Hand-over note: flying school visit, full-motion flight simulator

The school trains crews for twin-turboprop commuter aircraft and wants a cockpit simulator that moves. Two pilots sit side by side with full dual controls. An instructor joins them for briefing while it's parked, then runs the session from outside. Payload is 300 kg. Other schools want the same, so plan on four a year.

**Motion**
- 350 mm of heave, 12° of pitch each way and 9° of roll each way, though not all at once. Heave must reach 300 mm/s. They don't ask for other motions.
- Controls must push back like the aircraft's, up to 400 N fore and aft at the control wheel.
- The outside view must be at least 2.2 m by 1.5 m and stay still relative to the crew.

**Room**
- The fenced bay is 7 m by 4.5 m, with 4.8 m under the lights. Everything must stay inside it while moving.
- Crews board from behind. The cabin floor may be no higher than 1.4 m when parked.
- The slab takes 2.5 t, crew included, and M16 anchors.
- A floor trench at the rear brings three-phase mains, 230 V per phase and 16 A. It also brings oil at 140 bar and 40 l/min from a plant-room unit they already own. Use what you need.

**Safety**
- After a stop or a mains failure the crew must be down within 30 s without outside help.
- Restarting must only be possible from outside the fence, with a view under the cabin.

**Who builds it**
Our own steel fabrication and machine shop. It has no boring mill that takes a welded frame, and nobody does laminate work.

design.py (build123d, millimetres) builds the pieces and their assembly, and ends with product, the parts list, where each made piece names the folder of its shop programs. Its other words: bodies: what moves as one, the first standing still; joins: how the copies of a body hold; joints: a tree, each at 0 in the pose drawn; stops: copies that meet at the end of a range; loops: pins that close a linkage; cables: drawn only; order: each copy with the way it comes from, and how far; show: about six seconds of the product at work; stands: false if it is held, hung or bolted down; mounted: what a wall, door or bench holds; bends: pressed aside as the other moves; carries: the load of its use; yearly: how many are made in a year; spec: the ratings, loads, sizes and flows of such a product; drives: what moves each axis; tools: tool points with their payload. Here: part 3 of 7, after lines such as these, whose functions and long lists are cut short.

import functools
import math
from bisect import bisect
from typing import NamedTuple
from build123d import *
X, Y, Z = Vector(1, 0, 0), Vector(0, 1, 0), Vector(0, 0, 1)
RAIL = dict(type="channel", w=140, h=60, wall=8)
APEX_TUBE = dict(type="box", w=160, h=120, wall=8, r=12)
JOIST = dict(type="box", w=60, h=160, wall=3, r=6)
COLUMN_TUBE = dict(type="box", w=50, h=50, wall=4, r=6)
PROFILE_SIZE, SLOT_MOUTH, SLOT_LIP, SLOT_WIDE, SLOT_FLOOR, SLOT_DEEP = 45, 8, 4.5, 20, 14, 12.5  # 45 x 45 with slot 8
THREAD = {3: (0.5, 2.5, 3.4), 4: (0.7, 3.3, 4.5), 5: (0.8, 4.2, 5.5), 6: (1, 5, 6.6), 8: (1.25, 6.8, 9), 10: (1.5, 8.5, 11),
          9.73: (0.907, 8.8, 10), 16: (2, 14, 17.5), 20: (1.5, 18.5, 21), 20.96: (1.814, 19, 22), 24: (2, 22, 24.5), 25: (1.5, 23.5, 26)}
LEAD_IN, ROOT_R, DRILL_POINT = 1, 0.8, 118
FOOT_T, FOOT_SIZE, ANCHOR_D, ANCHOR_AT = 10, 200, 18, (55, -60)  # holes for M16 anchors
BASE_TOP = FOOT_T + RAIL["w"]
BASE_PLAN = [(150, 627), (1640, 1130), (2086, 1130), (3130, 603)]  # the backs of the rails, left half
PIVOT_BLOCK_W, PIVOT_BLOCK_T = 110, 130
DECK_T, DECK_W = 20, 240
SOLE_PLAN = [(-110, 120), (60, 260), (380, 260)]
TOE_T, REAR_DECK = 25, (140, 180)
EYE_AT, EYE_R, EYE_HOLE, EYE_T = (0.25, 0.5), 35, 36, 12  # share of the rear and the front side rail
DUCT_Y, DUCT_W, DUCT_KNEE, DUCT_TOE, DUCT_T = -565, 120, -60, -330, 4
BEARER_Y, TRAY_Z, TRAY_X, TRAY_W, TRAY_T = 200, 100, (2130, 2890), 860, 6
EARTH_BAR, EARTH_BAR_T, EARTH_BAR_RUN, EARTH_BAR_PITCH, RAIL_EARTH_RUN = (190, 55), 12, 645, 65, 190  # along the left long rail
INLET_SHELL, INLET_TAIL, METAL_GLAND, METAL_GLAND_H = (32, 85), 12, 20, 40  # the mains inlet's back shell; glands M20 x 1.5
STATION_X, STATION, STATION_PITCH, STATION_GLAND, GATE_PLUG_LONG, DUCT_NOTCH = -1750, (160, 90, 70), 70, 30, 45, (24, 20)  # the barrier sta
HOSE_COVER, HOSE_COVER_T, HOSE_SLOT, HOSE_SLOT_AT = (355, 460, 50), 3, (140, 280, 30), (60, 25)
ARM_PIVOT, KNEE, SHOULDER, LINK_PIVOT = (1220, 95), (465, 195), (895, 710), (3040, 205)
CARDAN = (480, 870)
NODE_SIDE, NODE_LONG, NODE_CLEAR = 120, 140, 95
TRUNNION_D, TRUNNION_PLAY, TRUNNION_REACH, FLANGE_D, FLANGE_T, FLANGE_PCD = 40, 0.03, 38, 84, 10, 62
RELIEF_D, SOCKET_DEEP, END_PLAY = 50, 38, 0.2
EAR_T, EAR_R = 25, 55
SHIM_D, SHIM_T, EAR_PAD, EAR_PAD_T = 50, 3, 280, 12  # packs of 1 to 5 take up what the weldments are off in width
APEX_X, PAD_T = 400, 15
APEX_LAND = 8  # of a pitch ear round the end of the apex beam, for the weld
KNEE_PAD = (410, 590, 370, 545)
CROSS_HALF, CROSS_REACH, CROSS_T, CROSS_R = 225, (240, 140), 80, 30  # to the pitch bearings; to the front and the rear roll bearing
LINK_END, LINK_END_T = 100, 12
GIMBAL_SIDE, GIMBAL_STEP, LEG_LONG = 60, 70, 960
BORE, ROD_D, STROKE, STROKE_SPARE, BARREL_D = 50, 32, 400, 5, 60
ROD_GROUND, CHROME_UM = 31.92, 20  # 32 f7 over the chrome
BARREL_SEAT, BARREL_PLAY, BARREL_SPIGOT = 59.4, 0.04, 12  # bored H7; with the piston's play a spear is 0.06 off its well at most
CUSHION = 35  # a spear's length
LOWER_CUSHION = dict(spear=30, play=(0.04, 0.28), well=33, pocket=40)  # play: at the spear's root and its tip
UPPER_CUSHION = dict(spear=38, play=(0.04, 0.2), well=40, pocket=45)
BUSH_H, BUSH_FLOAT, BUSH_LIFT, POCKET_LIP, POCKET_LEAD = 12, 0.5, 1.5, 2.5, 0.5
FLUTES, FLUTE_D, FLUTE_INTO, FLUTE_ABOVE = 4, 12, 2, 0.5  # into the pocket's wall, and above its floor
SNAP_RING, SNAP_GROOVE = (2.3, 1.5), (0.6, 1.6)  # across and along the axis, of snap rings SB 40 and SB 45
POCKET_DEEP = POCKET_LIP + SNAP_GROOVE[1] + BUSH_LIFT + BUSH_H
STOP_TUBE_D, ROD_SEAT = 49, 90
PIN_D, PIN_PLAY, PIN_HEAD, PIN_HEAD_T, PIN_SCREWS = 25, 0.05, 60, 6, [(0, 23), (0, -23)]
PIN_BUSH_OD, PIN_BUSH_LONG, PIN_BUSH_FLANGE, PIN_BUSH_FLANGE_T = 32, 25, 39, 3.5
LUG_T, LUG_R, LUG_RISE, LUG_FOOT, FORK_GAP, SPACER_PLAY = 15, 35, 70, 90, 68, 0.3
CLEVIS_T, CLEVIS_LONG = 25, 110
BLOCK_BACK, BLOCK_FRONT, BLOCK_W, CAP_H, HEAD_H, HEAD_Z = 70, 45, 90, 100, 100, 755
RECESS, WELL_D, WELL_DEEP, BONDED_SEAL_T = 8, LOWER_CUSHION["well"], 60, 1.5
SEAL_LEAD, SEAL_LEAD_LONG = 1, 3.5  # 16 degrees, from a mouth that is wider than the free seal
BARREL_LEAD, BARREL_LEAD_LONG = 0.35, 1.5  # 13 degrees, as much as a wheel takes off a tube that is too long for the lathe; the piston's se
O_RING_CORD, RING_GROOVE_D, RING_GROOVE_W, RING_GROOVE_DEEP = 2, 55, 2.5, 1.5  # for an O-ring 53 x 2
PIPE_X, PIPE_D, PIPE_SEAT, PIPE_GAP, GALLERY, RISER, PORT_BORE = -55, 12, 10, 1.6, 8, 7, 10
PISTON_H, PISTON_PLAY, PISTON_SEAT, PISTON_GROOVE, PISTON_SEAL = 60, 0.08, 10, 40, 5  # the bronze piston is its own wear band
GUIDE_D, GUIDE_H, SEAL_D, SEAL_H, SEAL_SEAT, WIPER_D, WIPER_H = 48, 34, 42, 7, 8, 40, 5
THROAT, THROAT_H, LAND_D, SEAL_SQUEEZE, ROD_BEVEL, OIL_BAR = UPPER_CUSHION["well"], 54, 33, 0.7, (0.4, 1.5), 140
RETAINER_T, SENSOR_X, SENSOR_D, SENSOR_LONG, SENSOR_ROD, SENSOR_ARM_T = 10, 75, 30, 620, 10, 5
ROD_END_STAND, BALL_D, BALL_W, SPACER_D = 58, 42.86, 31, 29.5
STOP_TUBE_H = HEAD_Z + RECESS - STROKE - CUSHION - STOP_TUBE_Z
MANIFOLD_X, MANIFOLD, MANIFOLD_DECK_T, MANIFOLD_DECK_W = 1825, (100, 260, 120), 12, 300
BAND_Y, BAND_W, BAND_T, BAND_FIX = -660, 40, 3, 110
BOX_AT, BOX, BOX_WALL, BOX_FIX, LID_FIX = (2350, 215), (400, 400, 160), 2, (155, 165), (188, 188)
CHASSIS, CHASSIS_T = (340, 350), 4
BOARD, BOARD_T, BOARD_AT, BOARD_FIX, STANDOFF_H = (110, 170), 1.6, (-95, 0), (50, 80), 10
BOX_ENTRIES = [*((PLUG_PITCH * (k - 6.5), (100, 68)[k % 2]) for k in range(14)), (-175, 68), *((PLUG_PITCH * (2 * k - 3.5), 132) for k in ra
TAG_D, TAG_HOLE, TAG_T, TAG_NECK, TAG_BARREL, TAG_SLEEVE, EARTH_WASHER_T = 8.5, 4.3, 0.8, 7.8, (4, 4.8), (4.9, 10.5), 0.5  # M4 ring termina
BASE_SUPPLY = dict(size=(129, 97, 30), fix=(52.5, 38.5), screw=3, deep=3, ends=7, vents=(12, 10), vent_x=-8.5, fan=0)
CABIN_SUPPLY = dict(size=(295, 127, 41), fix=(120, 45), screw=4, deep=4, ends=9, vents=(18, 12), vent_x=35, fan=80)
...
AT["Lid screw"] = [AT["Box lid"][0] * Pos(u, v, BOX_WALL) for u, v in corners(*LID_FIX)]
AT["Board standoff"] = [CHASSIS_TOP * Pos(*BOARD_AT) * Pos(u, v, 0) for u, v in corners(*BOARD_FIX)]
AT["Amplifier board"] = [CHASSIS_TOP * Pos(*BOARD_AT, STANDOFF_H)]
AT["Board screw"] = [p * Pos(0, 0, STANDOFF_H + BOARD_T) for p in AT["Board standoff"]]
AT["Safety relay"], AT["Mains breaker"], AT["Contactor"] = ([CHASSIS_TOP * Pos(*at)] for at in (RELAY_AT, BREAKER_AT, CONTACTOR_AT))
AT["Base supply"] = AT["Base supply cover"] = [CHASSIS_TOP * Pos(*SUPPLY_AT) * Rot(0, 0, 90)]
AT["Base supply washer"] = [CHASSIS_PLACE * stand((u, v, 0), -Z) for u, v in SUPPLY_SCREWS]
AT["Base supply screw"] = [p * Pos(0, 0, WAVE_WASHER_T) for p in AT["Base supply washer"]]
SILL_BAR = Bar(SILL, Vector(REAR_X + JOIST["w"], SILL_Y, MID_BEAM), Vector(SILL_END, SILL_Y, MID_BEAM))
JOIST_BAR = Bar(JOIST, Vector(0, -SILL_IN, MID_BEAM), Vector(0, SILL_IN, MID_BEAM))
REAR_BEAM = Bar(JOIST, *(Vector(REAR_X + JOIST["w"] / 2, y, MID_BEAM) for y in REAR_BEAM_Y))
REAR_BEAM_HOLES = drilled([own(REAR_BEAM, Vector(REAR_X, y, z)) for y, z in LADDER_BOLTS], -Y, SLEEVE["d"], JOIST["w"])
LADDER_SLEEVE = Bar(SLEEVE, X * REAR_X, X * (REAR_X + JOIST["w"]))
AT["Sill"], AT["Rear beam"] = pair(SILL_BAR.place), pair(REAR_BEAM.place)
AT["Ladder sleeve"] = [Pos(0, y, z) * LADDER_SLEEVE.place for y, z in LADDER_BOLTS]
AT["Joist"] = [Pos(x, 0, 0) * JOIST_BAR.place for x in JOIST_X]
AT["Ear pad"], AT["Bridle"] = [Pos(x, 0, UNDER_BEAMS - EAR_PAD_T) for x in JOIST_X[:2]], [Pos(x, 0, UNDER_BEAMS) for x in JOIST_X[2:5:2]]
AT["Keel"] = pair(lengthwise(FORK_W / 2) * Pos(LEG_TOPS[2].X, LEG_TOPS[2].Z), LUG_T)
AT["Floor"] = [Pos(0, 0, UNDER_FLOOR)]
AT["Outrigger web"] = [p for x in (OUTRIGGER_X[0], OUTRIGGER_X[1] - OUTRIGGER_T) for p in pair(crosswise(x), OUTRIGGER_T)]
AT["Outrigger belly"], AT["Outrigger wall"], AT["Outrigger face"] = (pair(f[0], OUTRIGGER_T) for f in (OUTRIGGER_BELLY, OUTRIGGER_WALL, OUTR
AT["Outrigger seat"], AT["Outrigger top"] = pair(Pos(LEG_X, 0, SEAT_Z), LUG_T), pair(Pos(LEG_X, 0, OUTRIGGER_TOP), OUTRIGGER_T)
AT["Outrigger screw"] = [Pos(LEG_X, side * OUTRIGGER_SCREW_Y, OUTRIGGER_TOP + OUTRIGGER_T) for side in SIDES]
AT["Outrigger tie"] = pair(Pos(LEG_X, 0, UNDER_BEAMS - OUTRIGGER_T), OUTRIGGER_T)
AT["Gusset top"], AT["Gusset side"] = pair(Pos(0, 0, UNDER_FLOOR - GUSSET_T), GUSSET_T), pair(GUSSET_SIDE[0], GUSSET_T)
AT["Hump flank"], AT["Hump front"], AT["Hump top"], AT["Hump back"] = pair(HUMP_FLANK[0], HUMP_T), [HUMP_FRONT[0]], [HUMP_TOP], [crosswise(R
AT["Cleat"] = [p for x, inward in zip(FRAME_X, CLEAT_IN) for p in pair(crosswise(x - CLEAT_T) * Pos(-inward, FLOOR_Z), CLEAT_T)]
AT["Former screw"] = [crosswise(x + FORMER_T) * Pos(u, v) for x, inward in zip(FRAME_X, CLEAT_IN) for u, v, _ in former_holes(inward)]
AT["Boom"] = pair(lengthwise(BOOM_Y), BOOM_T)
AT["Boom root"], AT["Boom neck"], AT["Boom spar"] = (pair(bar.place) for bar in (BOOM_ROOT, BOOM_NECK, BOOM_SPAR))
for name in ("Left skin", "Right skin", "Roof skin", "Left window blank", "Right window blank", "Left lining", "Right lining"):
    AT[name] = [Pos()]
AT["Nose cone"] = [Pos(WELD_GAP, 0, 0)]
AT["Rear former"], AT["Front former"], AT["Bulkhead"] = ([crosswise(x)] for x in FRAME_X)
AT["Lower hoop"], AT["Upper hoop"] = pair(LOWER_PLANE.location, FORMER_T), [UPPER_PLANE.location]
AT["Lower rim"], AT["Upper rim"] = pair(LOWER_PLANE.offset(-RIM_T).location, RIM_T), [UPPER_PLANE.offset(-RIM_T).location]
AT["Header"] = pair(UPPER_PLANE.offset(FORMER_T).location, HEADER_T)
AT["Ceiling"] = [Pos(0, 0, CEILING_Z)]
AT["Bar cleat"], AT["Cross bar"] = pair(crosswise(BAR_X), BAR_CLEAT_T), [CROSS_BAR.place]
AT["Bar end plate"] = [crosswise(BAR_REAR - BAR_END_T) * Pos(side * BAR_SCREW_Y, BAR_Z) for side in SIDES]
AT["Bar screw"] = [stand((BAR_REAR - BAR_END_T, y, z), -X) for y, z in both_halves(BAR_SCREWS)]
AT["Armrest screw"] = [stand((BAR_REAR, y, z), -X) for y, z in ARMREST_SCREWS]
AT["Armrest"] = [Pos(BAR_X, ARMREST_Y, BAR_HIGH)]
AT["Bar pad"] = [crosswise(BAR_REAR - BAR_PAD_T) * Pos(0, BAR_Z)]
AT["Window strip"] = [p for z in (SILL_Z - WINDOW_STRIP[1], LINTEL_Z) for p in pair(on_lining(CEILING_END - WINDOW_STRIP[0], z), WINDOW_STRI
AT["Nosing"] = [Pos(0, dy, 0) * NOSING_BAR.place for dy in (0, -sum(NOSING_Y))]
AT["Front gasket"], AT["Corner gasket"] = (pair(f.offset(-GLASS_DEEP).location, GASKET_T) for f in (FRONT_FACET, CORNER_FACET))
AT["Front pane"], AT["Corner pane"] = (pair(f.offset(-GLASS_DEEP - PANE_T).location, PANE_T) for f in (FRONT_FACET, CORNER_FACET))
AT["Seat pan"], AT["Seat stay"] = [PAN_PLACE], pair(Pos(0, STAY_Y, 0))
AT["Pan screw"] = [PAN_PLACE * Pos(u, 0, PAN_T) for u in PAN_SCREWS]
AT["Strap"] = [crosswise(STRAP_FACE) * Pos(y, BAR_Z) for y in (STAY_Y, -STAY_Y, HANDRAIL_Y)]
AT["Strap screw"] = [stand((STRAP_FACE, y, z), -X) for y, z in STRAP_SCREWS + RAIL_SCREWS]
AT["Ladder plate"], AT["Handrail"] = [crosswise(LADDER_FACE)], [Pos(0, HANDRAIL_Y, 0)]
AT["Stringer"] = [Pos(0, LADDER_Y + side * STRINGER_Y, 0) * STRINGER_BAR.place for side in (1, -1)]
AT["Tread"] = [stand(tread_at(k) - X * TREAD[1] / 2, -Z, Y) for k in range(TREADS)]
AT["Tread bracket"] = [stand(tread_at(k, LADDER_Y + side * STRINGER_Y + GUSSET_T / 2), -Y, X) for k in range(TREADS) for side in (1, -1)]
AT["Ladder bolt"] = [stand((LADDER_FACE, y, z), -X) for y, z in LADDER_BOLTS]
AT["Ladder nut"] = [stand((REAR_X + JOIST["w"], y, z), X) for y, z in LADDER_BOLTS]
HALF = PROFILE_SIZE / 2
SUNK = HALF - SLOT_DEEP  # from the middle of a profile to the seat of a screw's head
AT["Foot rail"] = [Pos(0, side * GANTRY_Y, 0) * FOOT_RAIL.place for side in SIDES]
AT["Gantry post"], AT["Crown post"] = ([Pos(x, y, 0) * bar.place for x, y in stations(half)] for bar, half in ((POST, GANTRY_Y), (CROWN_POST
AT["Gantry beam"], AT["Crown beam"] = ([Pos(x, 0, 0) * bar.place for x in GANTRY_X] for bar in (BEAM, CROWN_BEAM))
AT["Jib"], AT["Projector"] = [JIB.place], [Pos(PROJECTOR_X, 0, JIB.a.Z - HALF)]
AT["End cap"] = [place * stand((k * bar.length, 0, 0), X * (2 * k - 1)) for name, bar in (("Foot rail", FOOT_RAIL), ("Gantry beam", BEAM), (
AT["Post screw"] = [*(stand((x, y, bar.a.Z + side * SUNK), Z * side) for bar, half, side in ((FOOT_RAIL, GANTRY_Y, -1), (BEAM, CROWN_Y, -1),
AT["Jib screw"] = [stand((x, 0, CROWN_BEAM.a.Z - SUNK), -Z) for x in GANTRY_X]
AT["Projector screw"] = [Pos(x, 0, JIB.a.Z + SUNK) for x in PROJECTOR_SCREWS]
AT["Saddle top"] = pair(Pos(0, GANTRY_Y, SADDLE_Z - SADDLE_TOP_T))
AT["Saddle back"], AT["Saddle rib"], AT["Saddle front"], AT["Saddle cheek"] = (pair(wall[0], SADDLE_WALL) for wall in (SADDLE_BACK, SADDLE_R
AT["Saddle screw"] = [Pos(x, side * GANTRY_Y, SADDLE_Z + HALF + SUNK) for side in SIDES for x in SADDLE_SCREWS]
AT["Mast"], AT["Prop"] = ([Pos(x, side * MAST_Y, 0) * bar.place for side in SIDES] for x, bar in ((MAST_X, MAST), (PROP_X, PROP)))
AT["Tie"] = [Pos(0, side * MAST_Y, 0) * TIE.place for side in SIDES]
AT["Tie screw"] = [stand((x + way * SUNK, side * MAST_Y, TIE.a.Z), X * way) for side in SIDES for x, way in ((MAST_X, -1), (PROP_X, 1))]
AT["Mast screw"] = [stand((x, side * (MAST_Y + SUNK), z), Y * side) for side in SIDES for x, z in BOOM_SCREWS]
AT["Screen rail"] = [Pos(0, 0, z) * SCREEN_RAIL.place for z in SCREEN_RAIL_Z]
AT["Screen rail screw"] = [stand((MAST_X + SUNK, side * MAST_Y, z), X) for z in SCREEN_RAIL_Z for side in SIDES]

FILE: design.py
AT["Slot nut"] = [screw * Pos(0, 0, -SUNK - HALF - SLOT_LIP) for screw in AT["Jib screw"] + AT["Screen rail screw"]]
AT["Screen"] = [stand((SCREEN_X, 0, SCREEN_Z + SCREEN[1] / 2), X, Y)]

# Cockpit. A loader's place is its mounting face, with z toward its output.
LOADERS = [stand(spot(COLUMN_PIVOT, -HANGER_Y - EAR_T), Y, X), *(Pos(RUDDER_X, side * PILOT_Y, UNDER_FLOOR - LOADER_PAD_T) for side in SIDES)]
COLUMN_REAR = COLUMN_PIVOT[0] + CRANK_FORWARD - COLUMN_TUBE["w"] / 2
WHEEL_LOADERS = [stand((COLUMN_REAR, side * PILOT_Y, WHEEL_Z), -X, Y) for side in SIDES]
fixings = lambda unit: corners(unit["fix"], unit["fix"])
output_bolts = lambda unit: [at for bolt in unit["bolts"] for at in corners(*bolt)]
OUTPUTS = [p * Pos(0, 0, LOADER["out_h"]) for p in LOADERS]
WHEELS = [p * Pos(0, 0, WHEEL_LOADER["out_h"]) for p in WHEEL_LOADERS]
SOCKET_D, SOCKET_LONG = 80, 60
FLEX_PLACE, FLEX_BOLTS = OUTPUTS[0] * Rot(0, 0, 90), [(0, side * FLEX_REACH) for side in SIDES]
FLEX_SPACER = Bar(dict(type="round", d=FLEX_SPACER_D), Z * FLEX_T, Z * (FLEX_T + FLEX_SPACER_LONG), X)
FLEX_SPACER_HOLES = drilled([(0, 0, 0)], X, THREAD[10][2], FLEX_SPACER_LONG)
FLEX_CLAMP_HOLES = drilled(on_top(output_bolts(LOADER), FLEX_CLAMP_T), -Z, THREAD[8][2], FLEX_CLAMP_T)
TUBE_FLANGE_HOLES = tapped(on_top(FLEX_BOLTS, TUBE_FLANGE_T), -Z, 10, TUBE_FLANGE_T, True)
TORQUE_TUBE = Bar(COLUMN_TUBE, point(FLEX_PLACE, 0, 0, FLEX_SPACER.b.Z + TUBE_FLANGE_T), spot(COLUMN_PIVOT, COLUMN_END - SOCKET_LONG))
COLUMN_PATH = [Vector(COLUMN_PIVOT[0] + dx, 0, z) for dx, z in ((0, COLUMN_PIVOT[1] + COLUMN_TUBE["h"] / 2), (0, CRANK_Z[0]), (CRANK_FORWARD, CRANK_Z[1]), (CRANK_FORWARD, COLUMN_TOP))]
CRANK_RUN = (COLUMN_PATH[2] - COLUMN_PATH[1]).normalized()
COLUMN_CUTS = [Z, Z + CRANK_RUN, Z + CRANK_RUN, Z]
COLUMN_FOOT, COLUMN_CRANK, COLUMN_HEAD = (Bar(COLUMN_TUBE, *COLUMN_PATH[k:k + 2], Y, *COLUMN_CUTS[k:k + 2]) for k in range(3))
HORN_PATH = [Vector(WHEEL_HUB[0] / 2, 0, WHEEL_HUB_T / 2), Vector(WHEEL_HUB[0] / 2 + HORN[0], 0, WHEEL_HUB_T / 2), Vector(WHEEL_HUB[0] / 2 + HORN[0], -HORN[1], WHEEL_HUB_T / 2)]
HORN_AT_STOP = X.rotate(Axis.Z, WHEEL_SWING)
WHEEL_STOP_HALF = (WHEEL_STOP_DROP * HORN_AT_STOP.X - HORN_D / 2) / HORN_AT_STOP.Y
WHEEL_STOP_BAR = Bar(WHEEL_STOP, *(Vector(side * WHEEL_STOP_HALF, WHEEL_STOP_DROP, HEAD_PLATE_T + WHEEL_STOP["h"] / 2) for side in (-1, 1)), Z,
                     *(Vector(HORN_AT_STOP.Y, side * HORN_AT_STOP.X) for side in SIDES))
COLUMN_STOP_HOLES = tapped([(0, 0, COLUMN_STOP_T)], -Z, 8, COLUMN_STOP_T, True)
# Each pedal hangs from the pedal shaft, and a push rod joins its foot to an end of the rudder bar. The loaders' bus makes the two pilots' controls follow each other.
PEDALS = [(seat * PILOT_Y + side * PEDAL_Y, side) for seat in SIDES for side in SIDES]  # y, and which foot
RUDDER_ENDS = [(0, side * PEDAL_Y) for side in SIDES]
arm_flank = lambda reach: [(LOADER["out"] / 2 + 5, ARM_ROOT), (ARM_TIP, reach + ARM_TIP)]
FLANK_ROOT, FLANK_TIP = (Vector(p).rotate(Axis.Z, -RUDDER_SWING) for p in arm_flank(PEDAL_Y))  # the left arm's front flank, at its stop
FLANK_RUN = (FLANK_TIP - FLANK_ROOT).normalized()
RUDDER_STOP_PLACE = stand(FLANK_ROOT + (FLANK_TIP - FLANK_ROOT) * RUDDER_STOP_SHARE + FLANK_RUN.cross(Z) * RUDDER_STOP["w"] / 2, Z, FLANK_RUN)
RUDDER_STOP_BAR = Bar(RUDDER_STOP, Z * FLOOR_Z, Z * (OUTPUTS[1].position.Z + RUDDER_BAR_T), X)
RUDDER_BAR_HOLES = [*drilled(on_top(output_bolts(LOADER), RUDDER_BAR_T), -Z, THREAD[8][2], RUDDER_BAR_T), *tapped(on_top(RUDDER_ENDS, RUDDER_BAR_T), -Z, 8, RUDDER_BAR_T, True)]
BAR_BALLS = [bar * Pos(u, v, RUDDER_BAR_T + PUSH_BALL_W / 2) for bar in OUTPUTS[1:] for u, v in RUDDER_ENDS]
PUSH_Z = BAR_BALLS[0].position.Z
PEDAL_BALLS = [stand((PEDAL_PIVOT[0], y - side * (PEDAL_LEVER["h"] + PUSH_BALL_W) / 2, PUSH_Z), Y * -side) for y, side in PEDALS]
PUSH_ROD_LONG = (BAR_BALLS[0].position - PEDAL_BALLS[0].position).length
PEDAL_HALF = PANEL_POST_Y + PANEL_POST[1] / 2 - PEDAL_BRACKET_T
PEDAL_SHAFT = across(dict(type="round", d=PEDAL_SHAFT_GROUND), PEDAL_PIVOT, PEDAL_HALF)
PEDAL_SHAFT_HOLES = [*tapped([(0, 0, 0)], X, 10, 24), *tapped([(PEDAL_SHAFT.length, 0, 0)], -X, 10, 24)]
PEDAL_BRACKET_HOLES = drilled([(0, 0, PEDAL_BRACKET_T)], -Z, THREAD[10][2], PEDAL_BRACKET_T)

PEDAL_LEVER_BAR = Bar(PEDAL_LEVER, spot((PEDAL_PIVOT[0], PUSH_Z - PUSH_EYE_D / 2)), spot(PEDAL_PIVOT) - Z * PEDAL_HUB[0] / 2, Y)
PEDAL_LEVER_HOLES = tapped([(PUSH_EYE_D / 2, 0, PEDAL_LEVER["h"] / 2)], -Z, 8, PEDAL_LEVER["h"], True)
hub_ends = lambda beyond: [stand(spot(PEDAL_PIVOT, y + side * (PEDAL_HUB[1] / 2 + beyond)), Y * side) for y, _ in PEDALS for side in SIDES]
LOADER_HANGER_HOLES = tapped(on_top(fixings(LOADER), EAR_T), -Z, 8, EAR_T, True)
LOADER_PAD_HOLES = tapped(on_top(fixings(LOADER), LOADER_PAD_T), -Z, 8, LOADER_PAD_T, True)
HEAD_PLATE_HOLES = tapped(on_top(fixings(WHEEL_LOADER), HEAD_PLATE_T), -Z, 6, HEAD_PLATE_T, True)
WHEEL_HUB_HOLES = drilled(on_top(output_bolts(WHEEL_LOADER), WHEEL_HUB_T), -Z, THREAD[6][2], WHEEL_HUB_T)
PANEL_PLACE = stand((PANEL_X, 0, PANEL_Z), -X, -Y)  # x to the right, y up, z toward the crew
PANEL_SCREWS = corners(PANEL_POST_Y, 120)
DIALS = [(side * PILOT_Y + DIAL_PITCH * (k - 1), DIAL_PITCH * (row - 0.5)) for side in SIDES for row in (0, 1) for k in range(3)]
GAUGES = [(GAUGE_PITCH * (k - 0.5), GAUGE_PITCH * (row - 1)) for k in (0, 1) for row in range(3)]
PANEL_POST_BAR = Bar(dict(type="rect", w=PANEL_POST[0], h=PANEL_POST[1]), Z * FLOOR_Z, Z * (PANEL_Z + 140), Y)
PANEL_POST_HOLES = tapped([(PANEL_Z + v - FLOOR_Z, -PANEL_POST[0] / 2, 0) for v in (120, -120)], Y, 6, 14)
PEDESTAL_TOP = Pos(PEDESTAL_X, 0, FLOOR_Z + PEDESTAL[2])
PEDESTAL_SIDES = [stand((PEDESTAL_X, side * PEDESTAL[0] / 2, FLOOR_Z + PEDESTAL[2] / 2), Y * side, X * -side) for side in SIDES]  # y up, z outward
PEDESTAL_SIDE_HOLES = tapped(on_top(corners(*PEDESTAL_COVER_FIX), PEDESTAL_T), -Z, 4, PEDESTAL_T, True)
QUADRANT_FIX, PEDESTAL_STOP = [(QUADRANT_X + dx, 0) for dx in (70, -70)], (PEDESTAL_STOP_X, 0)
LEVER_NAMES = [f"{side} {control}" for control in ("power", "propeller", "fuel") for side in ("left", "right")]
LEVER_Y = [LEVER_PITCH * ((len(LEVER_NAMES) - 1) / 2 - k) for k in range(len(LEVER_NAMES))]
SELECTORS = [(x, way * k * SELECTOR_PITCH) for x, way in zip(SELECTOR_X, SIDES) for k in (-1, 0, 1)]  # flaps, trim, landing gear; left starter, parking brake, right starter
RACK_PLACE = stand((*RACK_AT, FLOOR_Z + RACK_FOOT_T + RACK[2] / 2), X, Z)  # x up, z forward
RACK_STOP, RACK_SUPPLY, RACK_SMALL_SUPPLY, RACK_GLANDS = (215, 30), (0, 0), (350, 0), [(680, -20), (680, 20)]
RACK_UNITS = {"Mains terminals": -480, "Supply terminals": -300, "Cockpit interface": 530}
RACK_EARTH, COVER_EARTH = (-610, 55), (-330, 55)
UNIT_SCREWS = [(height + u, v) for height in RACK_UNITS.values() for u, v in UNIT_FIX]
CABIN_SUPPLY_SCREWS = [(RACK_SUPPLY[0] + u, RACK_SUPPLY[1] + v) for u, v in corners(*CABIN_SUPPLY["fix"])]
COCKPIT_SUPPLY_SCREWS = [(RACK_SMALL_SUPPLY[0] + u, RACK_SMALL_SUPPLY[1] + v) for u, v in corners(*BASE_SUPPLY["fix"])]
RACK_CROSS_BAR = Bar(RACK_BAR, *(Vector(RACK_AT[0] + RACK[1] - RACK_BAR["h"] / 2, RACK_AT[1] + side * (RACK_T - RACK[0] / 2), 0) for side in SIDES), X)
RACK_BAR_HOLES = tapped([(RACK_CROSS_BAR.length / 2 + side * COVER_SCREW_Y, 0, RACK_BAR["h"] / 2) for side in SIDES], -Z, 5, RACK_BAR["h"], True)
COVER_SCREWS = [(z - RACK_PLACE.position.Z, side * COVER_SCREW_Y) for z in RACK_BAR_Z for side in SIDES]
RACK_MIDDLE = (RACK_AT[0] + RACK[1] / 2, RACK_AT[1])
LOOM_HOLES = [RACK_MIDDLE, (PEDESTAL_X - 140, 0), (PANEL_X + 100, 0)]
FLOOR_SCREWS = [*((SEAT_X + u, side * PILOT_Y + v) for side in SIDES for u, v in corners(*SEAT_FIX)), *((RACK_MIDDLE[0] + u, RACK_MIDDLE[1] + v) for u, v in corners(*RACK_FIX))]
LOOM_ENTRIES = [(RACK_MIDDLE[0] + u, RACK_MIDDLE[1] + v) for u, v in corners(*LOOM_GLANDS)]  # network, steady mains, switched mains, stop circuit
FLOOR_HOLES = [*tapped(on_top([FLOOR_EARTH], FLOOR_T), -Z, 4, FLOOR_T, True), *tapped(on_top(LOOM_ENTRIES, FLOOR_T), -Z, METAL_GLAND, FLOOR_T, True)]

AT["Loader"], AT["Loader output"] = LOADERS, LOADERS
AT["Wheel loader"], AT["Wheel loader output"] = WHEEL_LOADERS, WHEEL_LOADERS
AT["Loader screw"] = [p * stand((u, v, -LOADER["flange_t"]), -Z) for p in LOADERS for u, v in fixings(LOADER)]
AT["Output screw"] = [p * Pos(u, v, grip) for p, grip in zip(OUTPUTS, (FLEX_T + FLEX_CLAMP_T, RUDDER_BAR_T, RUDDER_BAR_T)) for u, v in output_bolts(LOADER)]
AT["Wheel loader screw"] = [p * stand((u, v, -WHEEL_LOADER["flange_t"]), -Z) for p in WHEEL_LOADERS for u, v in fixings(WHEEL_LOADER)]
AT["Wheel screw"] = [p * Pos(u, v, WHEEL_HUB_T) for p in WHEELS for u, v in output_bolts(WHEEL_LOADER)]
AT["Column ear"], AT["Loader hanger"] = [EARS[12]], [stand(spot(COLUMN_PIVOT, -HANGER_Y), -Y, X)]
AT["Loader pad"], AT["Rudder bar"] = LOADERS[1:], OUTPUTS[1:]
AT["Flex plate"], AT["Flex clamp"], AT["Tube flange"] = ([FLEX_PLACE * Pos(0, 0, z)] for z in (0, FLEX_T, FLEX_SPACER.b.Z))
AT["Flex spacer"], AT["Flex screw"] = ([FLEX_PLACE * Pos(u, v) * place for u, v in FLEX_BOLTS] for place in (FLEX_SPACER.place, Rot(180, 0, 0)))
AT["Column stop"] = [stand((COLUMN_PIVOT[0] + end * (COLUMN_SLOT[0] / 2 + COLUMN_STOP_T), side * PILOT_Y, UNDER_FLOOR - COLUMN_STOP / 2), X * -end) for side in SIDES for end in SIDES]
AT["Buffer plate"] = AT["Buffer"] = [p * Pos(0, 0, COLUMN_STOP_T) for p in AT["Column stop"]]
AT["Column boot"] = [stand((COLUMN_PIVOT[0], side * PILOT_Y, FLOOR_Z), Z, X * side) for side in SIDES]
AT["Pedal bracket"] = pair(lengthwise(PEDAL_HALF + PEDAL_BRACKET_T) * Pos(*PEDAL_PIVOT), PEDAL_BRACKET_T)
AT["Pedal shaft"], AT["Pedal shaft screw"] = [PEDAL_SHAFT.place], pivots(PEDAL_PIVOT, PEDAL_HALF + PEDAL_BRACKET_T, X)
AT["Pedal hub"], AT["Pedal lever"], AT["Pedal"] = ([Pos(0, y, 0) * place for y, _ in PEDALS] for place in (
    Pos(spot(PEDAL_PIVOT)), PEDAL_LEVER_BAR.place, crosswise(PEDAL_PIVOT[0] - PEDAL_LEVER["w"] / 2 - PEDAL_T) * Pos(0, PEDAL_Z)))
AT["Pedal bush"], AT["Pedal collar"] = hub_ends(0), hub_ends(PIN_BUSH_FLANGE_T + END_PLAY)
AT["Push rod"] = [stand(a.position, Z, b.position - a.position) for a, b in zip(BAR_BALLS, PEDAL_BALLS)]
AT["Push rod ball"] = [ball for ends in zip(BAR_BALLS, PEDAL_BALLS) for ball in ends]
AT["Push rod screw"] = [ball * Pos(0, 0, PUSH_BALL_W / 2) for ball in AT["Push rod ball"]]
AT["Torque tube"], AT["Tube socket"] = [TORQUE_TUBE.place], [PIVOTS[12]]
AT["Column foot"], AT["Column crank"], AT["Column head"] = ([Pos(0, side * PILOT_Y, 0) * bar.place for side in SIDES] for bar in (COLUMN_FOOT, COLUMN_CRANK, COLUMN_HEAD))
AT["Head plate"], AT["Wheel hub"] = WHEEL_LOADERS, WHEELS
AT["Wheel stop"] = [p * WHEEL_STOP_BAR.place for p in WHEEL_LOADERS]
AT["Rudder stop"] = [Pos(RUDDER_X, side * PILOT_Y) * p * RUDDER_STOP_BAR.place for side in SIDES for p in pair(RUDDER_STOP_PLACE)]
AT["Horn"] = [wheel * turn for wheel in WHEELS for turn in (Pos(), Pos(0, 0, WHEEL_HUB_T) * Rot(0, 180, 0))]
AT["Horn cap"] = [horn * stand(HORN_PATH[-1], -Y) for horn in AT["Horn"]]
AT["Seat"] = [Pos(SEAT_X, side * PILOT_Y, FLOOR_Z) for side in SIDES]
AT["Floor screw"] = [Pos(x, y, FLOOR_Z + RACK_FOOT_T) for x, y in FLOOR_SCREWS]
AT["Floor nut"] = [stand((x, y, UNDER_FLOOR), -Z) for x, y in FLOOR_SCREWS]
AT["Floor grommet"] = [Pos(x, y, UNDER_FLOOR) for x, y in LOOM_HOLES]
AT["Loom gland"] = [stand((x, y, UNDER_FLOOR), -Z) for x, y in LOOM_ENTRIES]
AT["Panel"] = [PANEL_PLACE]
AT["Panel post"] = [Pos(PANEL_X + PANEL_POST[0] / 2, side * PANEL_POST_Y, 0) * PANEL_POST_BAR.place for side in SIDES]
AT["Panel screw"], AT["Flight instrument"], AT["Engine gauge"] = ([PANEL_PLACE * Pos(u, v, PANEL_T) for u, v in points] for points in (PANEL_SCREWS, DIALS, GAUGES))
AT["Instrument ring"], AT["Gauge ring"] = ([PANEL_PLACE * Pos(u, v, -RING_H) for u, v in points] for points in (DIALS, GAUGES))
AT["Pedestal"] = [PEDESTAL_TOP * stand((0, 0, 0), -Z, Y)]
AT["Pedestal side"], AT["Pedestal cover"] = PEDESTAL_SIDES, [p * Pos(0, 0, PEDESTAL_T) for p in PEDESTAL_SIDES]
AT["Pedestal screw"] = [p * Pos(u, v, PEDESTAL_T) for p in AT["Pedestal cover"] for u, v in corners(*PEDESTAL_COVER_FIX)]
AT["Quadrant"] = [PEDESTAL_TOP * Pos(QUADRANT_X, 0, 0)]
AT["Quadrant lever"] = [AT["Quadrant"][0] * Pos(0, y, LEVER_AXLE) for y in LEVER_Y]
AT["Quadrant screw"] = [PEDESTAL_TOP * stand((u, v, -PEDESTAL_T), -Z) for u, v in QUADRANT_FIX]
AT["Rack"], AT["Rack foot"] = [RACK_PLACE], [Pos(*RACK_MIDDLE, FLOOR_Z)]
AT["Rack bar"], AT["Rack cover"] = [Pos(0, 0, z) * RACK_CROSS_BAR.place for z in RACK_BAR_Z], [RACK_PLACE * Pos(0, 0, RACK[1])]
AT["Cover screw"] = [AT["Rack cover"][0] * Pos(u, v, RACK_T) for u, v in COVER_SCREWS]
AT["Selector"] = [PEDESTAL_TOP * Pos(u, v) for u, v in SELECTORS]
AT["Cabin supply"] = AT["Cabin supply cover"] = [RACK_PLACE * Pos(*RACK_SUPPLY, RACK_T) * Rot(0, 0, 180)]
for name, height in RACK_UNITS.items():
    AT[name] = [RACK_PLACE * Pos(height, 0, RACK_T)]
AT["Unit nut"], AT["Cabin supply washer"] = ([RACK_PLACE * stand((u, v, 0), -Z) for u, v in screws] for screws in (UNIT_SCREWS, CABIN_SUPPLY_SCREWS))
AT["Cabin supply screw"] = [p * Pos(0, 0, WAVE_WASHER_T) for p in AT["Cabin supply washer"]]
AT["Cockpit supply"] = AT["Cockpit supply cover"] = [RACK_PLACE * Pos(*RACK_SMALL_SUPPLY, RACK_T) * Rot(0, 0, 180)]
AT["Cockpit supply washer"] = [RACK_PLACE * stand((u, v, 0), -Z) for u, v in COCKPIT_SUPPLY_SCREWS]
AT["Cockpit supply screw"] = [p * Pos(0, 0, WAVE_WASHER_T) for p in AT["Cockpit supply washer"]]

# Electrical fittings of which both the base and the cabin have some
AT["Unit screw"] = [p * Pos(u, v, 6) for name in ("Safety relay", "Mains breaker", "Contactor", *RACK_UNITS) for p in AT[name] for u, v in UNIT_FIX]
GLANDS = [*(BOX_PLACE * stand((-BOX[0] / 2, y, z), -X, Z) for y, z in BOX_ENTRIES), *(RACK_PLACE * stand((u, v, 0), -Z) for u, v in RACK_GLANDS)]
AT["Gland body"] = AT["Gland seal"] = AT["Gland dome nut"] = AT["Gland locknut"] = GLANDS
AT["Conduit gland"] = [BOX_PLACE * stand(spot(BOX_CONDUIT, -BOX[1] / 2), -Y)]
AT["Conduit locknut"] = [AT["Conduit gland"][0] * stand(Z * -BOX_WALL, -Z)]
AT["Stop button"] = [PEDESTAL_TOP * Pos(*PEDESTAL_STOP), RACK_PLACE * stand((*RACK_STOP, 0), -Z), BOX_PLACE * stand(spot(BOX_STOP, -BOX[1] / 2), -Y), STATION_TOP * Pos(STATION_PITCH / 2, 0)]
AT["Reset button"] = [STATION_TOP * Pos(-STATION_PITCH / 2, 0)]
AT["Stop button nut"], AT["Switch nut"] = ([p * Pos(0, 0, -RACK_T - 6) for p in switches] for switches in (AT["Stop button"], AT["Selector"] + AT["Reset button"]))
BONDS = [RACK_PLACE * Pos(*RACK_EARTH, RACK_T), AT["Rack cover"][0] * stand((*COVER_EARTH, 0), -Z, -X), BOX_PLACE * stand(spot(BOX_EARTH, BOX[1] / 2 - BOX_WALL), -Y, X)]
AT["Earth washer"] = [CHASSIS_TOP * stand((*CHASSIS_EARTH, 0), Z, -X), LONG_RAIL.place * Pos(LONG_RAIL_HOLES[0].at), stand((*FLOOR_EARTH, UNDER_FLOOR), -Z, Y), *BONDS]
AT["Earth tag"] = AT["Earth tag sleeve"] = [p * Pos(0, 0, EARTH_WASHER_T) for p in AT["Earth washer"]]
AT["Earth screw"], AT["Bond screw"] = ([p * Pos(0, 0, TAG_T) for p in tags] for tags in (AT["Earth tag"][:3], AT["Earth tag"][3:]))
AT["Bond nut"] = [p * stand(Z * -RACK_T, -Z) for p in BONDS]
TRAY_HOLES = tapped([(*tuple(p.position)[:2], TRAY_T) for p in AT["Fan screw"] + AT["Box screw"] + AT["Clip screw"][-1:]], -Z, 6, TRAY_T, True)

# ---------------------------------------------------------------- Base

def make_rear_rail():
    return sawn(REAR_RAIL, REAR_RAIL_HOLES)


def make_long_rail():
    return sawn(LONG_RAIL, LONG_RAIL_HOLES)


def make_short_rail():
    return sawn(SHORT_RAIL)


def make_middle_rail():
    return sawn(MIDDLE_RAIL)


def make_nose_rail():
    return sawn(NOSE_RAIL)


def make_front_rail():
    return sawn(FRONT_RAIL)


def make_cross_beam():
    return sawn(CROSS_BEAM, CROSS_BEAM_HOLES)


def make_conduit_flat():
    """Holds the mains conduit down where it passes under the lower arm."""
    return sawn(CONDUIT_FLAT, CONDUIT_FLAT_HOLES)


def make_hose_cover():
    """Lies over the hoses, between the first cross beam and the lower arm."""
    with BuildPart() as cover:
        add(folded(*HOSE_COVER, HOSE_COVER_T))
        with BuildSketch():
            with Locations(HOSE_SLOT_AT):
                RectangleRounded(*HOSE_SLOT)
        extrude(amount=HOSE_COVER_T, mode=Mode.SUBTRACT)
    return cover.part


def make_bearer():
    return sawn(BEARER_BAR)


def make_pivot_block():
    """Stands in the side rail and holds the lower arm's trunnion."""
    with BuildPart() as block:
        with BuildSketch():
            with Locations((0, MID_RAIL - ARM_PIVOT[1])):
                Rectangle(PIVOT_BLOCK_W, RAIL["w"])
        extrude(amount=PIVOT_BLOCK_T)
        cut_seat(Pos(0, 0, PIVOT_BLOCK_T), TRUNNION_D, PIVOT_BLOCK_T)
        cut_holes(PIVOT_BLOCK_HOLES)
    return block.part


def make_foot():
    return plate(corners(FOOT_SIZE / 2, FOOT_SIZE / 2), FOOT_T, windows=[(*ANCHOR_AT, ANCHOR_D)], radius=10)


def make_sole():
    return plate([*SOLE_PLAN, *((x, -y) for x, y in SOLE_PLAN[::-1])], FOOT_T, windows=[(SOLE_PLAN[2][0] - 50, side * (SOLE_PLAN[2][1] - 50), ANCHOR_D) for side in SIDES], radius=10)


def make_toe():
    half = [*SOLE_PLAN[:2], (REAR_FACE, SOLE_PLAN[1][1])]
    return plate([*half, *((x, -y) for x, y in half[::-1])], TOE_T, radius=10)


def make_rear_deck():
    return plate(corners(REAR_DECK[0] / 2, REAR_DECK[1] / 2), DECK_T, radius=10)


def make_leg_deck():
    return plate(box_outline(*DECK_X, -DECK_W / 2, DECK_W / 2), DECK_T, radius=10)


def make_manifold_deck():
    return plate(box_outline(*DECK_X, -MANIFOLD_DECK_W / 2, MANIFOLD_DECK_W / 2), MANIFOLD_DECK_T, MANIFOLD_DECK_HOLES, radius=10)


def make_accumulator_deck():
    return plate(box_outline(*DECK_X, -BAND_W, BAND_W), MANIFOLD_DECK_T, BAND_HOLES, radius=10)


def make_tray():
    return plate(box_outline(*TRAY_X, -TRAY_W / 2, TRAY_W / 2), TRAY_T, TRAY_HOLES, radius=20)


def make_lifting_eye():
    with BuildPart() as eye:
        extrude(eye_outline(EYE_R, [(-EYE_R - 10, -EYE_R), (EYE_R + 10, -EYE_R)]), EYE_T, dir=Z)
        Cylinder(EYE_HOLE / 2, EYE_T, align=UP, mode=Mode.SUBTRACT)
    return eye.part


def make_earth_bar():
    """Its three screws take the bonding leads of the building, the pump unit and the barrier."""
    return plate(corners(EARTH_BAR[0] / 2, EARTH_BAR[1] / 2), EARTH_BAR_T, EARTH_BAR_HOLES, radius=4)


def make_duct_cheek():
    return plate(DUCT_SIDE, DUCT_T)


def make_duct_top():
    """Two screws hold the duct on the rear rail, and it lifts off the unions and sockets."""
    return plate(box_outline(DUCT_KNEE, PLAN[0].X, -DUCT_W / 2, DUCT_W / 2), DUCT_T, windows=[(p.X, p.Y - DUCT_Y, THREAD[6][2]) for p in DUCT_SCREWS])


def make_duct_ramp():
    deep, wide = DUCT_NOTCH
    notch = [(u, (DUCT_W + side * wide) / 2) for u, side in ((0, 1), (deep, 1), (deep, -1), (0, -1))]  # for the gate station's lead
    return plate([*DUCT_RAMP[1], *notch], DUCT_T)


def make_base_ear():
    """Reaches forward over the front corner of the base."""
    low, end = BASE_TOP - LINK_PIVOT[1], BASE_PLAN[3][0] + RAIL["h"] - 5 - LINK_PIVOT[0]
    return ear([(end, low), (end, 30)])


# ---------------------------------------------------------------- Stabiliser

def make_node():
    """The corner of a frame: tubes are welded on its flats, and its bore takes a spherical bearing."""
    with BuildPart() as node:
        Box(NODE_SIDE, NODE_SIDE, NODE_LONG, align=DOWN)
        cut_bearing_seat(Pos())
    return node.part


def trunnion_profile(through):
    r, tip = (TRUNNION_D - TRUNNION_PLAY) / 2, -through - TRUNNION_REACH
    return [(0, tip), (r - LEAD_IN, tip), (r, tip + LEAD_IN), (r, 0), (FLANGE_D / 2, 0), (FLANGE_D / 2, FLANGE_T - LEAD_IN), (FLANGE_D / 2 - LEAD_IN, FLANGE_T), (0, FLANGE_T)]


def make_trunnion():
    return turned(trunnion_profile(EAR_T), TRUNNION_HOLES, root=3)


def make_long_trunnion():
    return turned(trunnion_profile(PIVOT_BLOCK_T), TRUNNION_HOLES, root=3)


def make_arm_front_tube():
    return sawn(ARM_FRONT_TUBE)


def make_arm_rear_tube():
    return sawn(ARM_REAR_TUBE)


def make_arm_side_tube():
    return sawn(ARM_SIDE_TUBE)


def make_frame_tube():
    return sawn(FRAME_TUBE)


def make_diagonal():
    return sawn(DIAGONAL)


def make_strut():
    return sawn(STRUT)


def make_brace():
    return sawn(BRACE)


def make_knee_pad():
    return plate(box_outline(*KNEE_PAD), PAD_T, radius=10)


def make_knee_ear():
    return ear([(EAR_R, NODE_CLEAR), (-EAR_R, NODE_CLEAR)])


def make_apex_beam():
    """Ties the two pitch ears to each other and to the diagonals."""
    return sawn(APEX_BEAM)


def make_pitch_ear():
    """Closes an end of the apex beam."""
    half = APEX_TUBE["w"] / 2 + APEX_LAND
    high, low = (APEX.Z + side * (APEX_TUBE["h"] / 2 + APEX_LAND) - CARDAN[1] for side in SIDES)
    return ear([(-half, high), (-half, low), (half, low), (half, high)])


def make_roll_ear():
    high = UNDER_BEAMS - EAR_PAD_T - CARDAN[1]
    return ear([(120, high), (-120, high)])


def cross_outline(stock=0):
    """stock is left on the end of each arm."""
    front, rear = CROSS_REACH
    with BuildSketch() as sketch:
        Rectangle(CROSS_T, 2 * (CROSS_HALF + stock))
        with Locations(((front - rear) / 2, 0)):
            Rectangle(front + rear + 2 * stock, CROSS_T)
        fillet(sketch.vertices().sort_by_distance((0, 0, 0))[:4], CROSS_R)
    return sketch.sketch


def make_cardan_cross():
    """Its four bearings are all that holds the cabin against yaw, so they stand far apart."""
    with BuildPart() as cross:
        extrude(cross_outline(), CROSS_T / 2, both=True)
        for mouth in CROSS_MOUTHS:
            cut_bearing_seat(stand(mouth, mouth.normalized()))
    return cross.part


def make_link():
    return sawn(LINK)


def make_link_cross_tube():
    return sawn(LINK_CROSS_TUBE)


def make_link_end():
    return plate(corners(LINK_END / 2, LINK_END / 2), LINK_END_T, radius=15)


def make_link_ear():
    return ear([tuple(Vector(NODE_CLEAR, side * 45).rotate(Axis.Z, LINK_SLOPE))[:2] for side in (-1, 1)])


# ---------------------------------------------------------------- Legs

def make_lug():
    with BuildPart() as lug:
        extrude(eye_outline(LUG_R, [(-LUG_FOOT / 2, -LUG_RISE), (LUG_FOOT / 2, -LUG_RISE)]), LUG_T, dir=Z)
        cut_holes(LUG_HOLES)
    return lug.part


PIN_PROFILE = [(0, -FORK_W), ((PIN_D - PIN_PLAY) / 2 - LEAD_IN, -FORK_W), ((PIN_D - PIN_PLAY) / 2, LEAD_IN - FORK_W), ((PIN_D - PIN_PLAY) / 2, 0),
               (PIN_HEAD / 2, 0), (PIN_HEAD / 2, PIN_HEAD_T - LEAD_IN), (PIN_HEAD / 2 - LEAD_IN, PIN_HEAD_T), (0, PIN_HEAD_T)]
PIN_HOLES = drilled(on_top(PIN_SCREWS, PIN_HEAD_T), -Z, THREAD[6][2], PIN_HEAD_T)
SPACER_PROFILE = box_outline(PIN_D / 2 + 0.1, SPACER_D / 2, 0, (FORK_GAP - BALL_W) / 2 - SPACER_PLAY)


def make_pin():
    return turned(PIN_PROFILE, PIN_HOLES, root=3)


def make_spacer():
    return turned(SPACER_PROFILE)


GIMBAL_FACES = [stand((side * GIMBAL_SIDE / 2, 0, 0), X * side) for side in SIDES] + [stand((0, side * GIMBAL_SIDE / 2, -GIMBAL_STEP), Y * side) for side in SIDES]


def make_gimbal():
    """Two crossed bores, one above the other."""
    with BuildPart() as gimbal:
        with Locations((0, 0, -GIMBAL_STEP / 2)):
            Box(GIMBAL_SIDE, GIMBAL_SIDE, GIMBAL_STEP + GIMBAL_SIDE)
        for face in GIMBAL_FACES:
            cut_seat(face, PIN_BUSH_OD, GIMBAL_SIDE)
    return gimbal.part


def sensor_outline(side, nose):
    """A square about the leg's axis that runs out in a nose round the stroke sensor's."""
    return [(-side, -side), (side, -side), (SENSOR_X + nose, -nose), (SENSOR_X + nose, nose), (side, side), (-side, side)]


def make_clevis_plate():
    return plate(sensor_outline(CLEVIS_LONG / 2, 15), CLEVIS_T, CLEVIS_HOLES, radius=10)


PIPE_SEAT_D = PIPE_D + 0.2


def cut_barrel_seat(face, cushion):
    """The recess for an end of the barrel; in its floor the groove of the O-ring, and the pocket of the cushion bush with its oil flutes and the groove of its snap ring."""
    cut_seat(face, BARREL_SEAT, RECESS)
    with Locations(face * Pos(0, 0, -RECESS - RING_GROOVE_DEEP)):
        add(washer(RING_GROOVE_D - RING_GROOVE_W, RING_GROOVE_D + RING_GROOVE_W, RING_GROOVE_DEEP), mode=Mode.SUBTRACT)
    pocket = cushion["pocket"] / 2
    with Locations(face * Pos(0, 0, -RECESS)):
        Cylinder(pocket, POCKET_DEEP, align=DOWN, mode=Mode.SUBTRACT)
        Cone(pocket, pocket + POCKET_LEAD, POCKET_LEAD, align=DOWN, mode=Mode.SUBTRACT)
        with Locations((0, 0, -POCKET_LIP)):
            Cylinder(pocket + SNAP_GROOVE[0], SNAP_GROOVE[1], align=DOWN, mode=Mode.SUBTRACT)
        with Locations(*flute_centres(cushion)):
            Cylinder(FLUTE_D / 2, POCKET_DEEP - FLUTE_ABOVE, align=DOWN, mode=Mode.SUBTRACT)


def flute_centres(cushion):
    return ring_of(FLUTES, (cushion["pocket"] - FLUTE_D) / 2 + FLUTE_INTO, 45)


def bush_radii(cushion):
    return cushion["spear"] / 2, cushion["pocket"] / 2 - BUSH_FLOAT


def cushion_bush(cushion):
    """Its plain end, on z = 0, seals on the floor of its pocket; the spear enters by the lead-in at the other."""
    bore, outside = bush_radii(cushion)
    with BuildPart() as bush:
        Cylinder(outside, BUSH_H, align=UP)
        cut_seat(Pos(0, 0, BUSH_H), 2 * bore, BUSH_H)
    return bush.part


def make_cap_bush():
    return cushion_bush(LOWER_CUSHION)


def make_head_bush():
    return cushion_bush(UPPER_CUSHION)


def make_cap():
    """The foot of a cylinder, and the manifold of its servo valve."""
    with BuildPart() as cap:
        with BuildSketch():
            Polygon(*box_outline(-BLOCK_BACK, BLOCK_FRONT, -BLOCK_W / 2, BLOCK_W / 2), align=None)
        extrude(amount=CAP_H)
        cut_barrel_seat(Pos(0, 0, CAP_H), LOWER_CUSHION)
        cut_seat(Pos(PIPE_X, 0, CAP_H), PIPE_SEAT_D, PIPE_SEAT)
        with Locations((0, 0, CAP_H - RECESS)):
            Cylinder(WELL_D / 2, WELL_DEEP, align=DOWN, mode=Mode.SUBTRACT)  # the oil leaves by this well; the piston's spear throttles it in the bush
        cut_holes(CAP_HOLES)
    return cap.part


def make_head():
    with BuildPart() as head:
        with BuildSketch():
            Polygon(*box_outline(-BLOCK_BACK, BLOCK_FRONT, -BLOCK_W / 2, BLOCK_W / 2), align=None)
        extrude(amount=HEAD_H)
        cut_seat(Pos(0, 0, HEAD_H), GUIDE_D, GUIDE_H - SEAL_LEAD_LONG)
        with Locations((0, 0, HEAD_H - GUIDE_H)):
            Cone(SEAL_D / 2, SEAL_D / 2 + SEAL_LEAD, SEAL_LEAD_LONG, align=UP, mode=Mode.SUBTRACT)
        with Locations((0, 0, HEAD_H)):
            Cylinder(SEAL_D / 2, GUIDE_H + SEAL_SEAT, align=DOWN, mode=Mode.SUBTRACT)
            Cylinder(LAND_D / 2, HEAD_H, align=DOWN, mode=Mode.SUBTRACT)
        Cylinder(THROAT / 2, THROAT_H, align=UP, mode=Mode.SUBTRACT)  # the oil leaves by this throat; the stop tube's spear throttles it in the bush
        cut_barrel_seat(Rot(180, 0, 0), UPPER_CUSHION)
        cut_seat(Pos(PIPE_X, 0, 0) * Rot(180, 0, 0), PIPE_SEAT_D, PIPE_SEAT)
        cut_holes(HEAD_HOLES)
    return head.part


def make_barrel():
    """Honed tube; its ends are ground to length and true to the bore, and bear on the lands beside their O-rings."""
    with BuildPart() as barrel:
        add(sawn(BARREL))
        with Locations(stand((0, 0, 0), -X), stand(X * BARREL.length, X)):
            Cone(BORE / 2, BORE / 2 + BARREL_LEAD, BARREL_LEAD_LONG, align=DOWN, mode=Mode.SUBTRACT)
        for end, way in ((0, X), (BARREL.length, -X)):
            add(stand(X * end, way) * washer(BARREL_SEAT - BARREL_PLAY, BARREL_D + 1, BARREL_SPIGOT), mode=Mode.SUBTRACT)
    return barrel.part


def make_feed_pipe():
    return sawn(FEED_PIPE)


def make_piston_rod():
    """Hard chromed bar. Seal and wiper go on over a fitting cone that is screwed into its bevelled top end."""
    inward, long = ROD_BEVEL
    bevel = stand(X * ROD.length, X) * turned([(ROD_GROUND / 2 + inward, -2 * long), (ROD_GROUND / 2 + inward, 0), (ROD_GROUND / 2 - inward, 0)])
    with BuildPart() as rod:
        add(sawn(ROD, ROD_HOLES))
        add(bevel, mode=Mode.SUBTRACT)
    return rod.part


PISTON_R, GROOVE_Z = (BORE - PISTON_PLAY) / 2, (PISTON_H - PISTON_SEAL) / 2
GUIDE_R, GUIDE_NOSE_R, GUIDE_BORE, PISTON_BORE = (GUIDE_D - 0.04) / 2, (SEAL_D - 0.1) / 2, ROD_D + 0.02, ROD_D + 0.04
STOP_SPIGOT = PISTON_SEAT - 0.5


def spear_flank(cushion, root, way):
    """The corners (r, z) of a cushion's tapered spear, from its tip to its root."""
    wide, narrow = ((cushion["spear"] - play) / 2 for play in cushion["play"])
    return [(narrow - LEAD_IN, root + way * CUSHION), (narrow, root + way * (CUSHION - LEAD_IN)), (wide, root)]


PISTON_SPEAR, STOP_SPEAR = spear_flank(LOWER_CUSHION, 0, -1), spear_flank(UPPER_CUSHION, STOP_TUBE_H, 1)
STOP_TUBE_FOOT = [(ROD_D / 2 - LEAD_IN, -STOP_SPIGOT), (ROD_D / 2, LEAD_IN - STOP_SPIGOT), (ROD_D / 2, 0), (STOP_TUBE_D / 2, 0)]
STOP_TUBE_SEAT = [(ROD_D / 2 + mouth, STOP_TUBE_H + CUSHION - deep) for mouth, deep in ((LEAD_IN / 2, 0), (0, LEAD_IN / 2), (0, ROD_SEAT))]


def make_stop_tube():
    """Keeps piston and guide apart and carries the upper spear; the piston screw clamps its floor between piston and rod."""
    hole = THREAD[16][2] / 2
    return turned([(hole, -STOP_SPIGOT), *STOP_TUBE_FOOT, (STOP_TUBE_D / 2, STOP_TUBE_H), *STOP_SPEAR[::-1], *STOP_TUBE_SEAT, (hole, STOP_TUBE_SEAT[-1][1])])


def make_piston():
    with BuildPart() as piston:
        Cylinder(PISTON_R, PISTON_H, align=UP)
        chamfer(piston.edges().filter_by(GeomType.CIRCLE), LEAD_IN)
        with BuildSketch(Plane.XY.offset(GROOVE_Z)):
            Circle(BORE)
            Circle(PISTON_GROOVE / 2, mode=Mode.SUBTRACT)
        extrude(amount=PISTON_SEAL, mode=Mode.SUBTRACT)
        add(turned([(0, -CUSHION), *PISTON_SPEAR, (0, 0)]))
        with Locations((0, 0, PISTON_H)):
            Cylinder(THREAD[16][2] / 2, PISTON_H + CUSHION, align=DOWN, mode=Mode.SUBTRACT)
            Cylinder(PISTON_BORE / 2, PISTON_SEAT, align=DOWN, mode=Mode.SUBTRACT)
    return piston.part


def make_rod_guide():
    with BuildPart() as guide:
        with Locations((0, 0, GUIDE_H)):
            Cylinder(GUIDE_R, GUIDE_H - SEAL_LEAD_LONG, align=DOWN)
        chamfer(guide.edges().filter_by(GeomType.CIRCLE), LEAD_IN)
        Cylinder(GUIDE_NOSE_R, SEAL_LEAD_LONG, align=UP)  # backs the rod seal, past the lead-in of its seat
        Cylinder(GUIDE_BORE / 2, GUIDE_H, align=UP, mode=Mode.SUBTRACT)
        with Locations((0, 0, GUIDE_H)):
            Cylinder(WIPER_D / 2, WIPER_H, align=DOWN, mode=Mode.SUBTRACT)
    return guide.part


def make_retainer():
    """Holds guide and wiper in the head."""
    return plate(corners(BLOCK_W / 2, BLOCK_W / 2), RETAINER_T, RETAINER_HOLES, [(0, 0, ROD_D + 2)], radius=5)


def make_sensor_arm():
    return plate(sensor_outline(24, 12), SENSOR_ARM_T, windows=[(0, 0, THREAD[24][2]), (SENSOR_X, 0, THREAD[6][2])], radius=8)


def make_manifold():
    """Also the accumulator's safety block: nothing can shut the vessel off from the relief valve, the drain valve and the gauge."""
    with BuildPart() as manifold:
        Box(*MANIFOLD, align=UP)
        cut_holes(MANIFOLD_HOLES)
    return manifold.part


def make_chassis():
    return plate(corners(CHASSIS[0] / 2, CHASSIS[1] / 2), CHASSIS_T, CHASSIS_HOLES,
                 [*((u, v, THREAD[6][2]) for u, v in corners(*BOX_FIX)), *((u, v, THREAD[3][2]) for u, v in SUPPLY_SCREWS)], radius=3)


def make_amplifier_board():
    return plate(corners(BOARD[0] / 2, BOARD[1] / 2), BOARD_T, windows=[(u, v, 3.2) for u, v in corners(*BOARD_FIX)])


# ---------------------------------------------------------------- Platform

def make_sill():
    return sawn(SILL_BAR)


def make_joist():
    return sawn(JOIST_BAR)


def make_rear_beam():
    return sawn(REAR_BEAM, REAR_BEAM_HOLES)


def make_ladder_sleeve():
    """Keeps a ladder bolt from crushing the rear beam."""
    return sawn(LADDER_SLEEVE)

def make_keel():
    """One of the two plates that span from the first joist to the hump's back, and hold the rear leg's pin.
    Its toe passes under the ear pad and braces the rear roll ear, so that neither leg nor cardan bends the joist's web."""
    pin = LEG_TOPS[2]
    end, back, top = JOIST_X[0] - JOIST["w"] / 2 - pin.X, REAR_X - pin.X, UNDER_FLOOR - pin.Z
    toe, step = point(AT["Roll ear"][1], 0, 0, EAR_T).X - pin.X, UNDER_BEAMS - EAR_PAD_T - pin.Z
    heel, sole = end - KEEL_TOE, step - KEEL_TOE
    foot = [(heel + sole + LUG_R, -LUG_R), (heel, sole), (toe, sole), (toe, step), (end, step)]  # drops at 45 degrees, clear of the leg's head
    with BuildPart() as keel:
        extrude(eye_outline(LUG_R, [*foot, (end, top), (back, top), (back, HUMP_ARCH[1][1] - pin.Z)]), LUG_T, dir=Z)
        cut_holes(LUG_HOLES)
    return keel.part


def make_ear_pad():
    """Leads a roll ear's load into the webs of its joist."""
    return plate(corners(JOIST["w"] / 2, EAR_PAD / 2), EAR_PAD_T, radius=5)
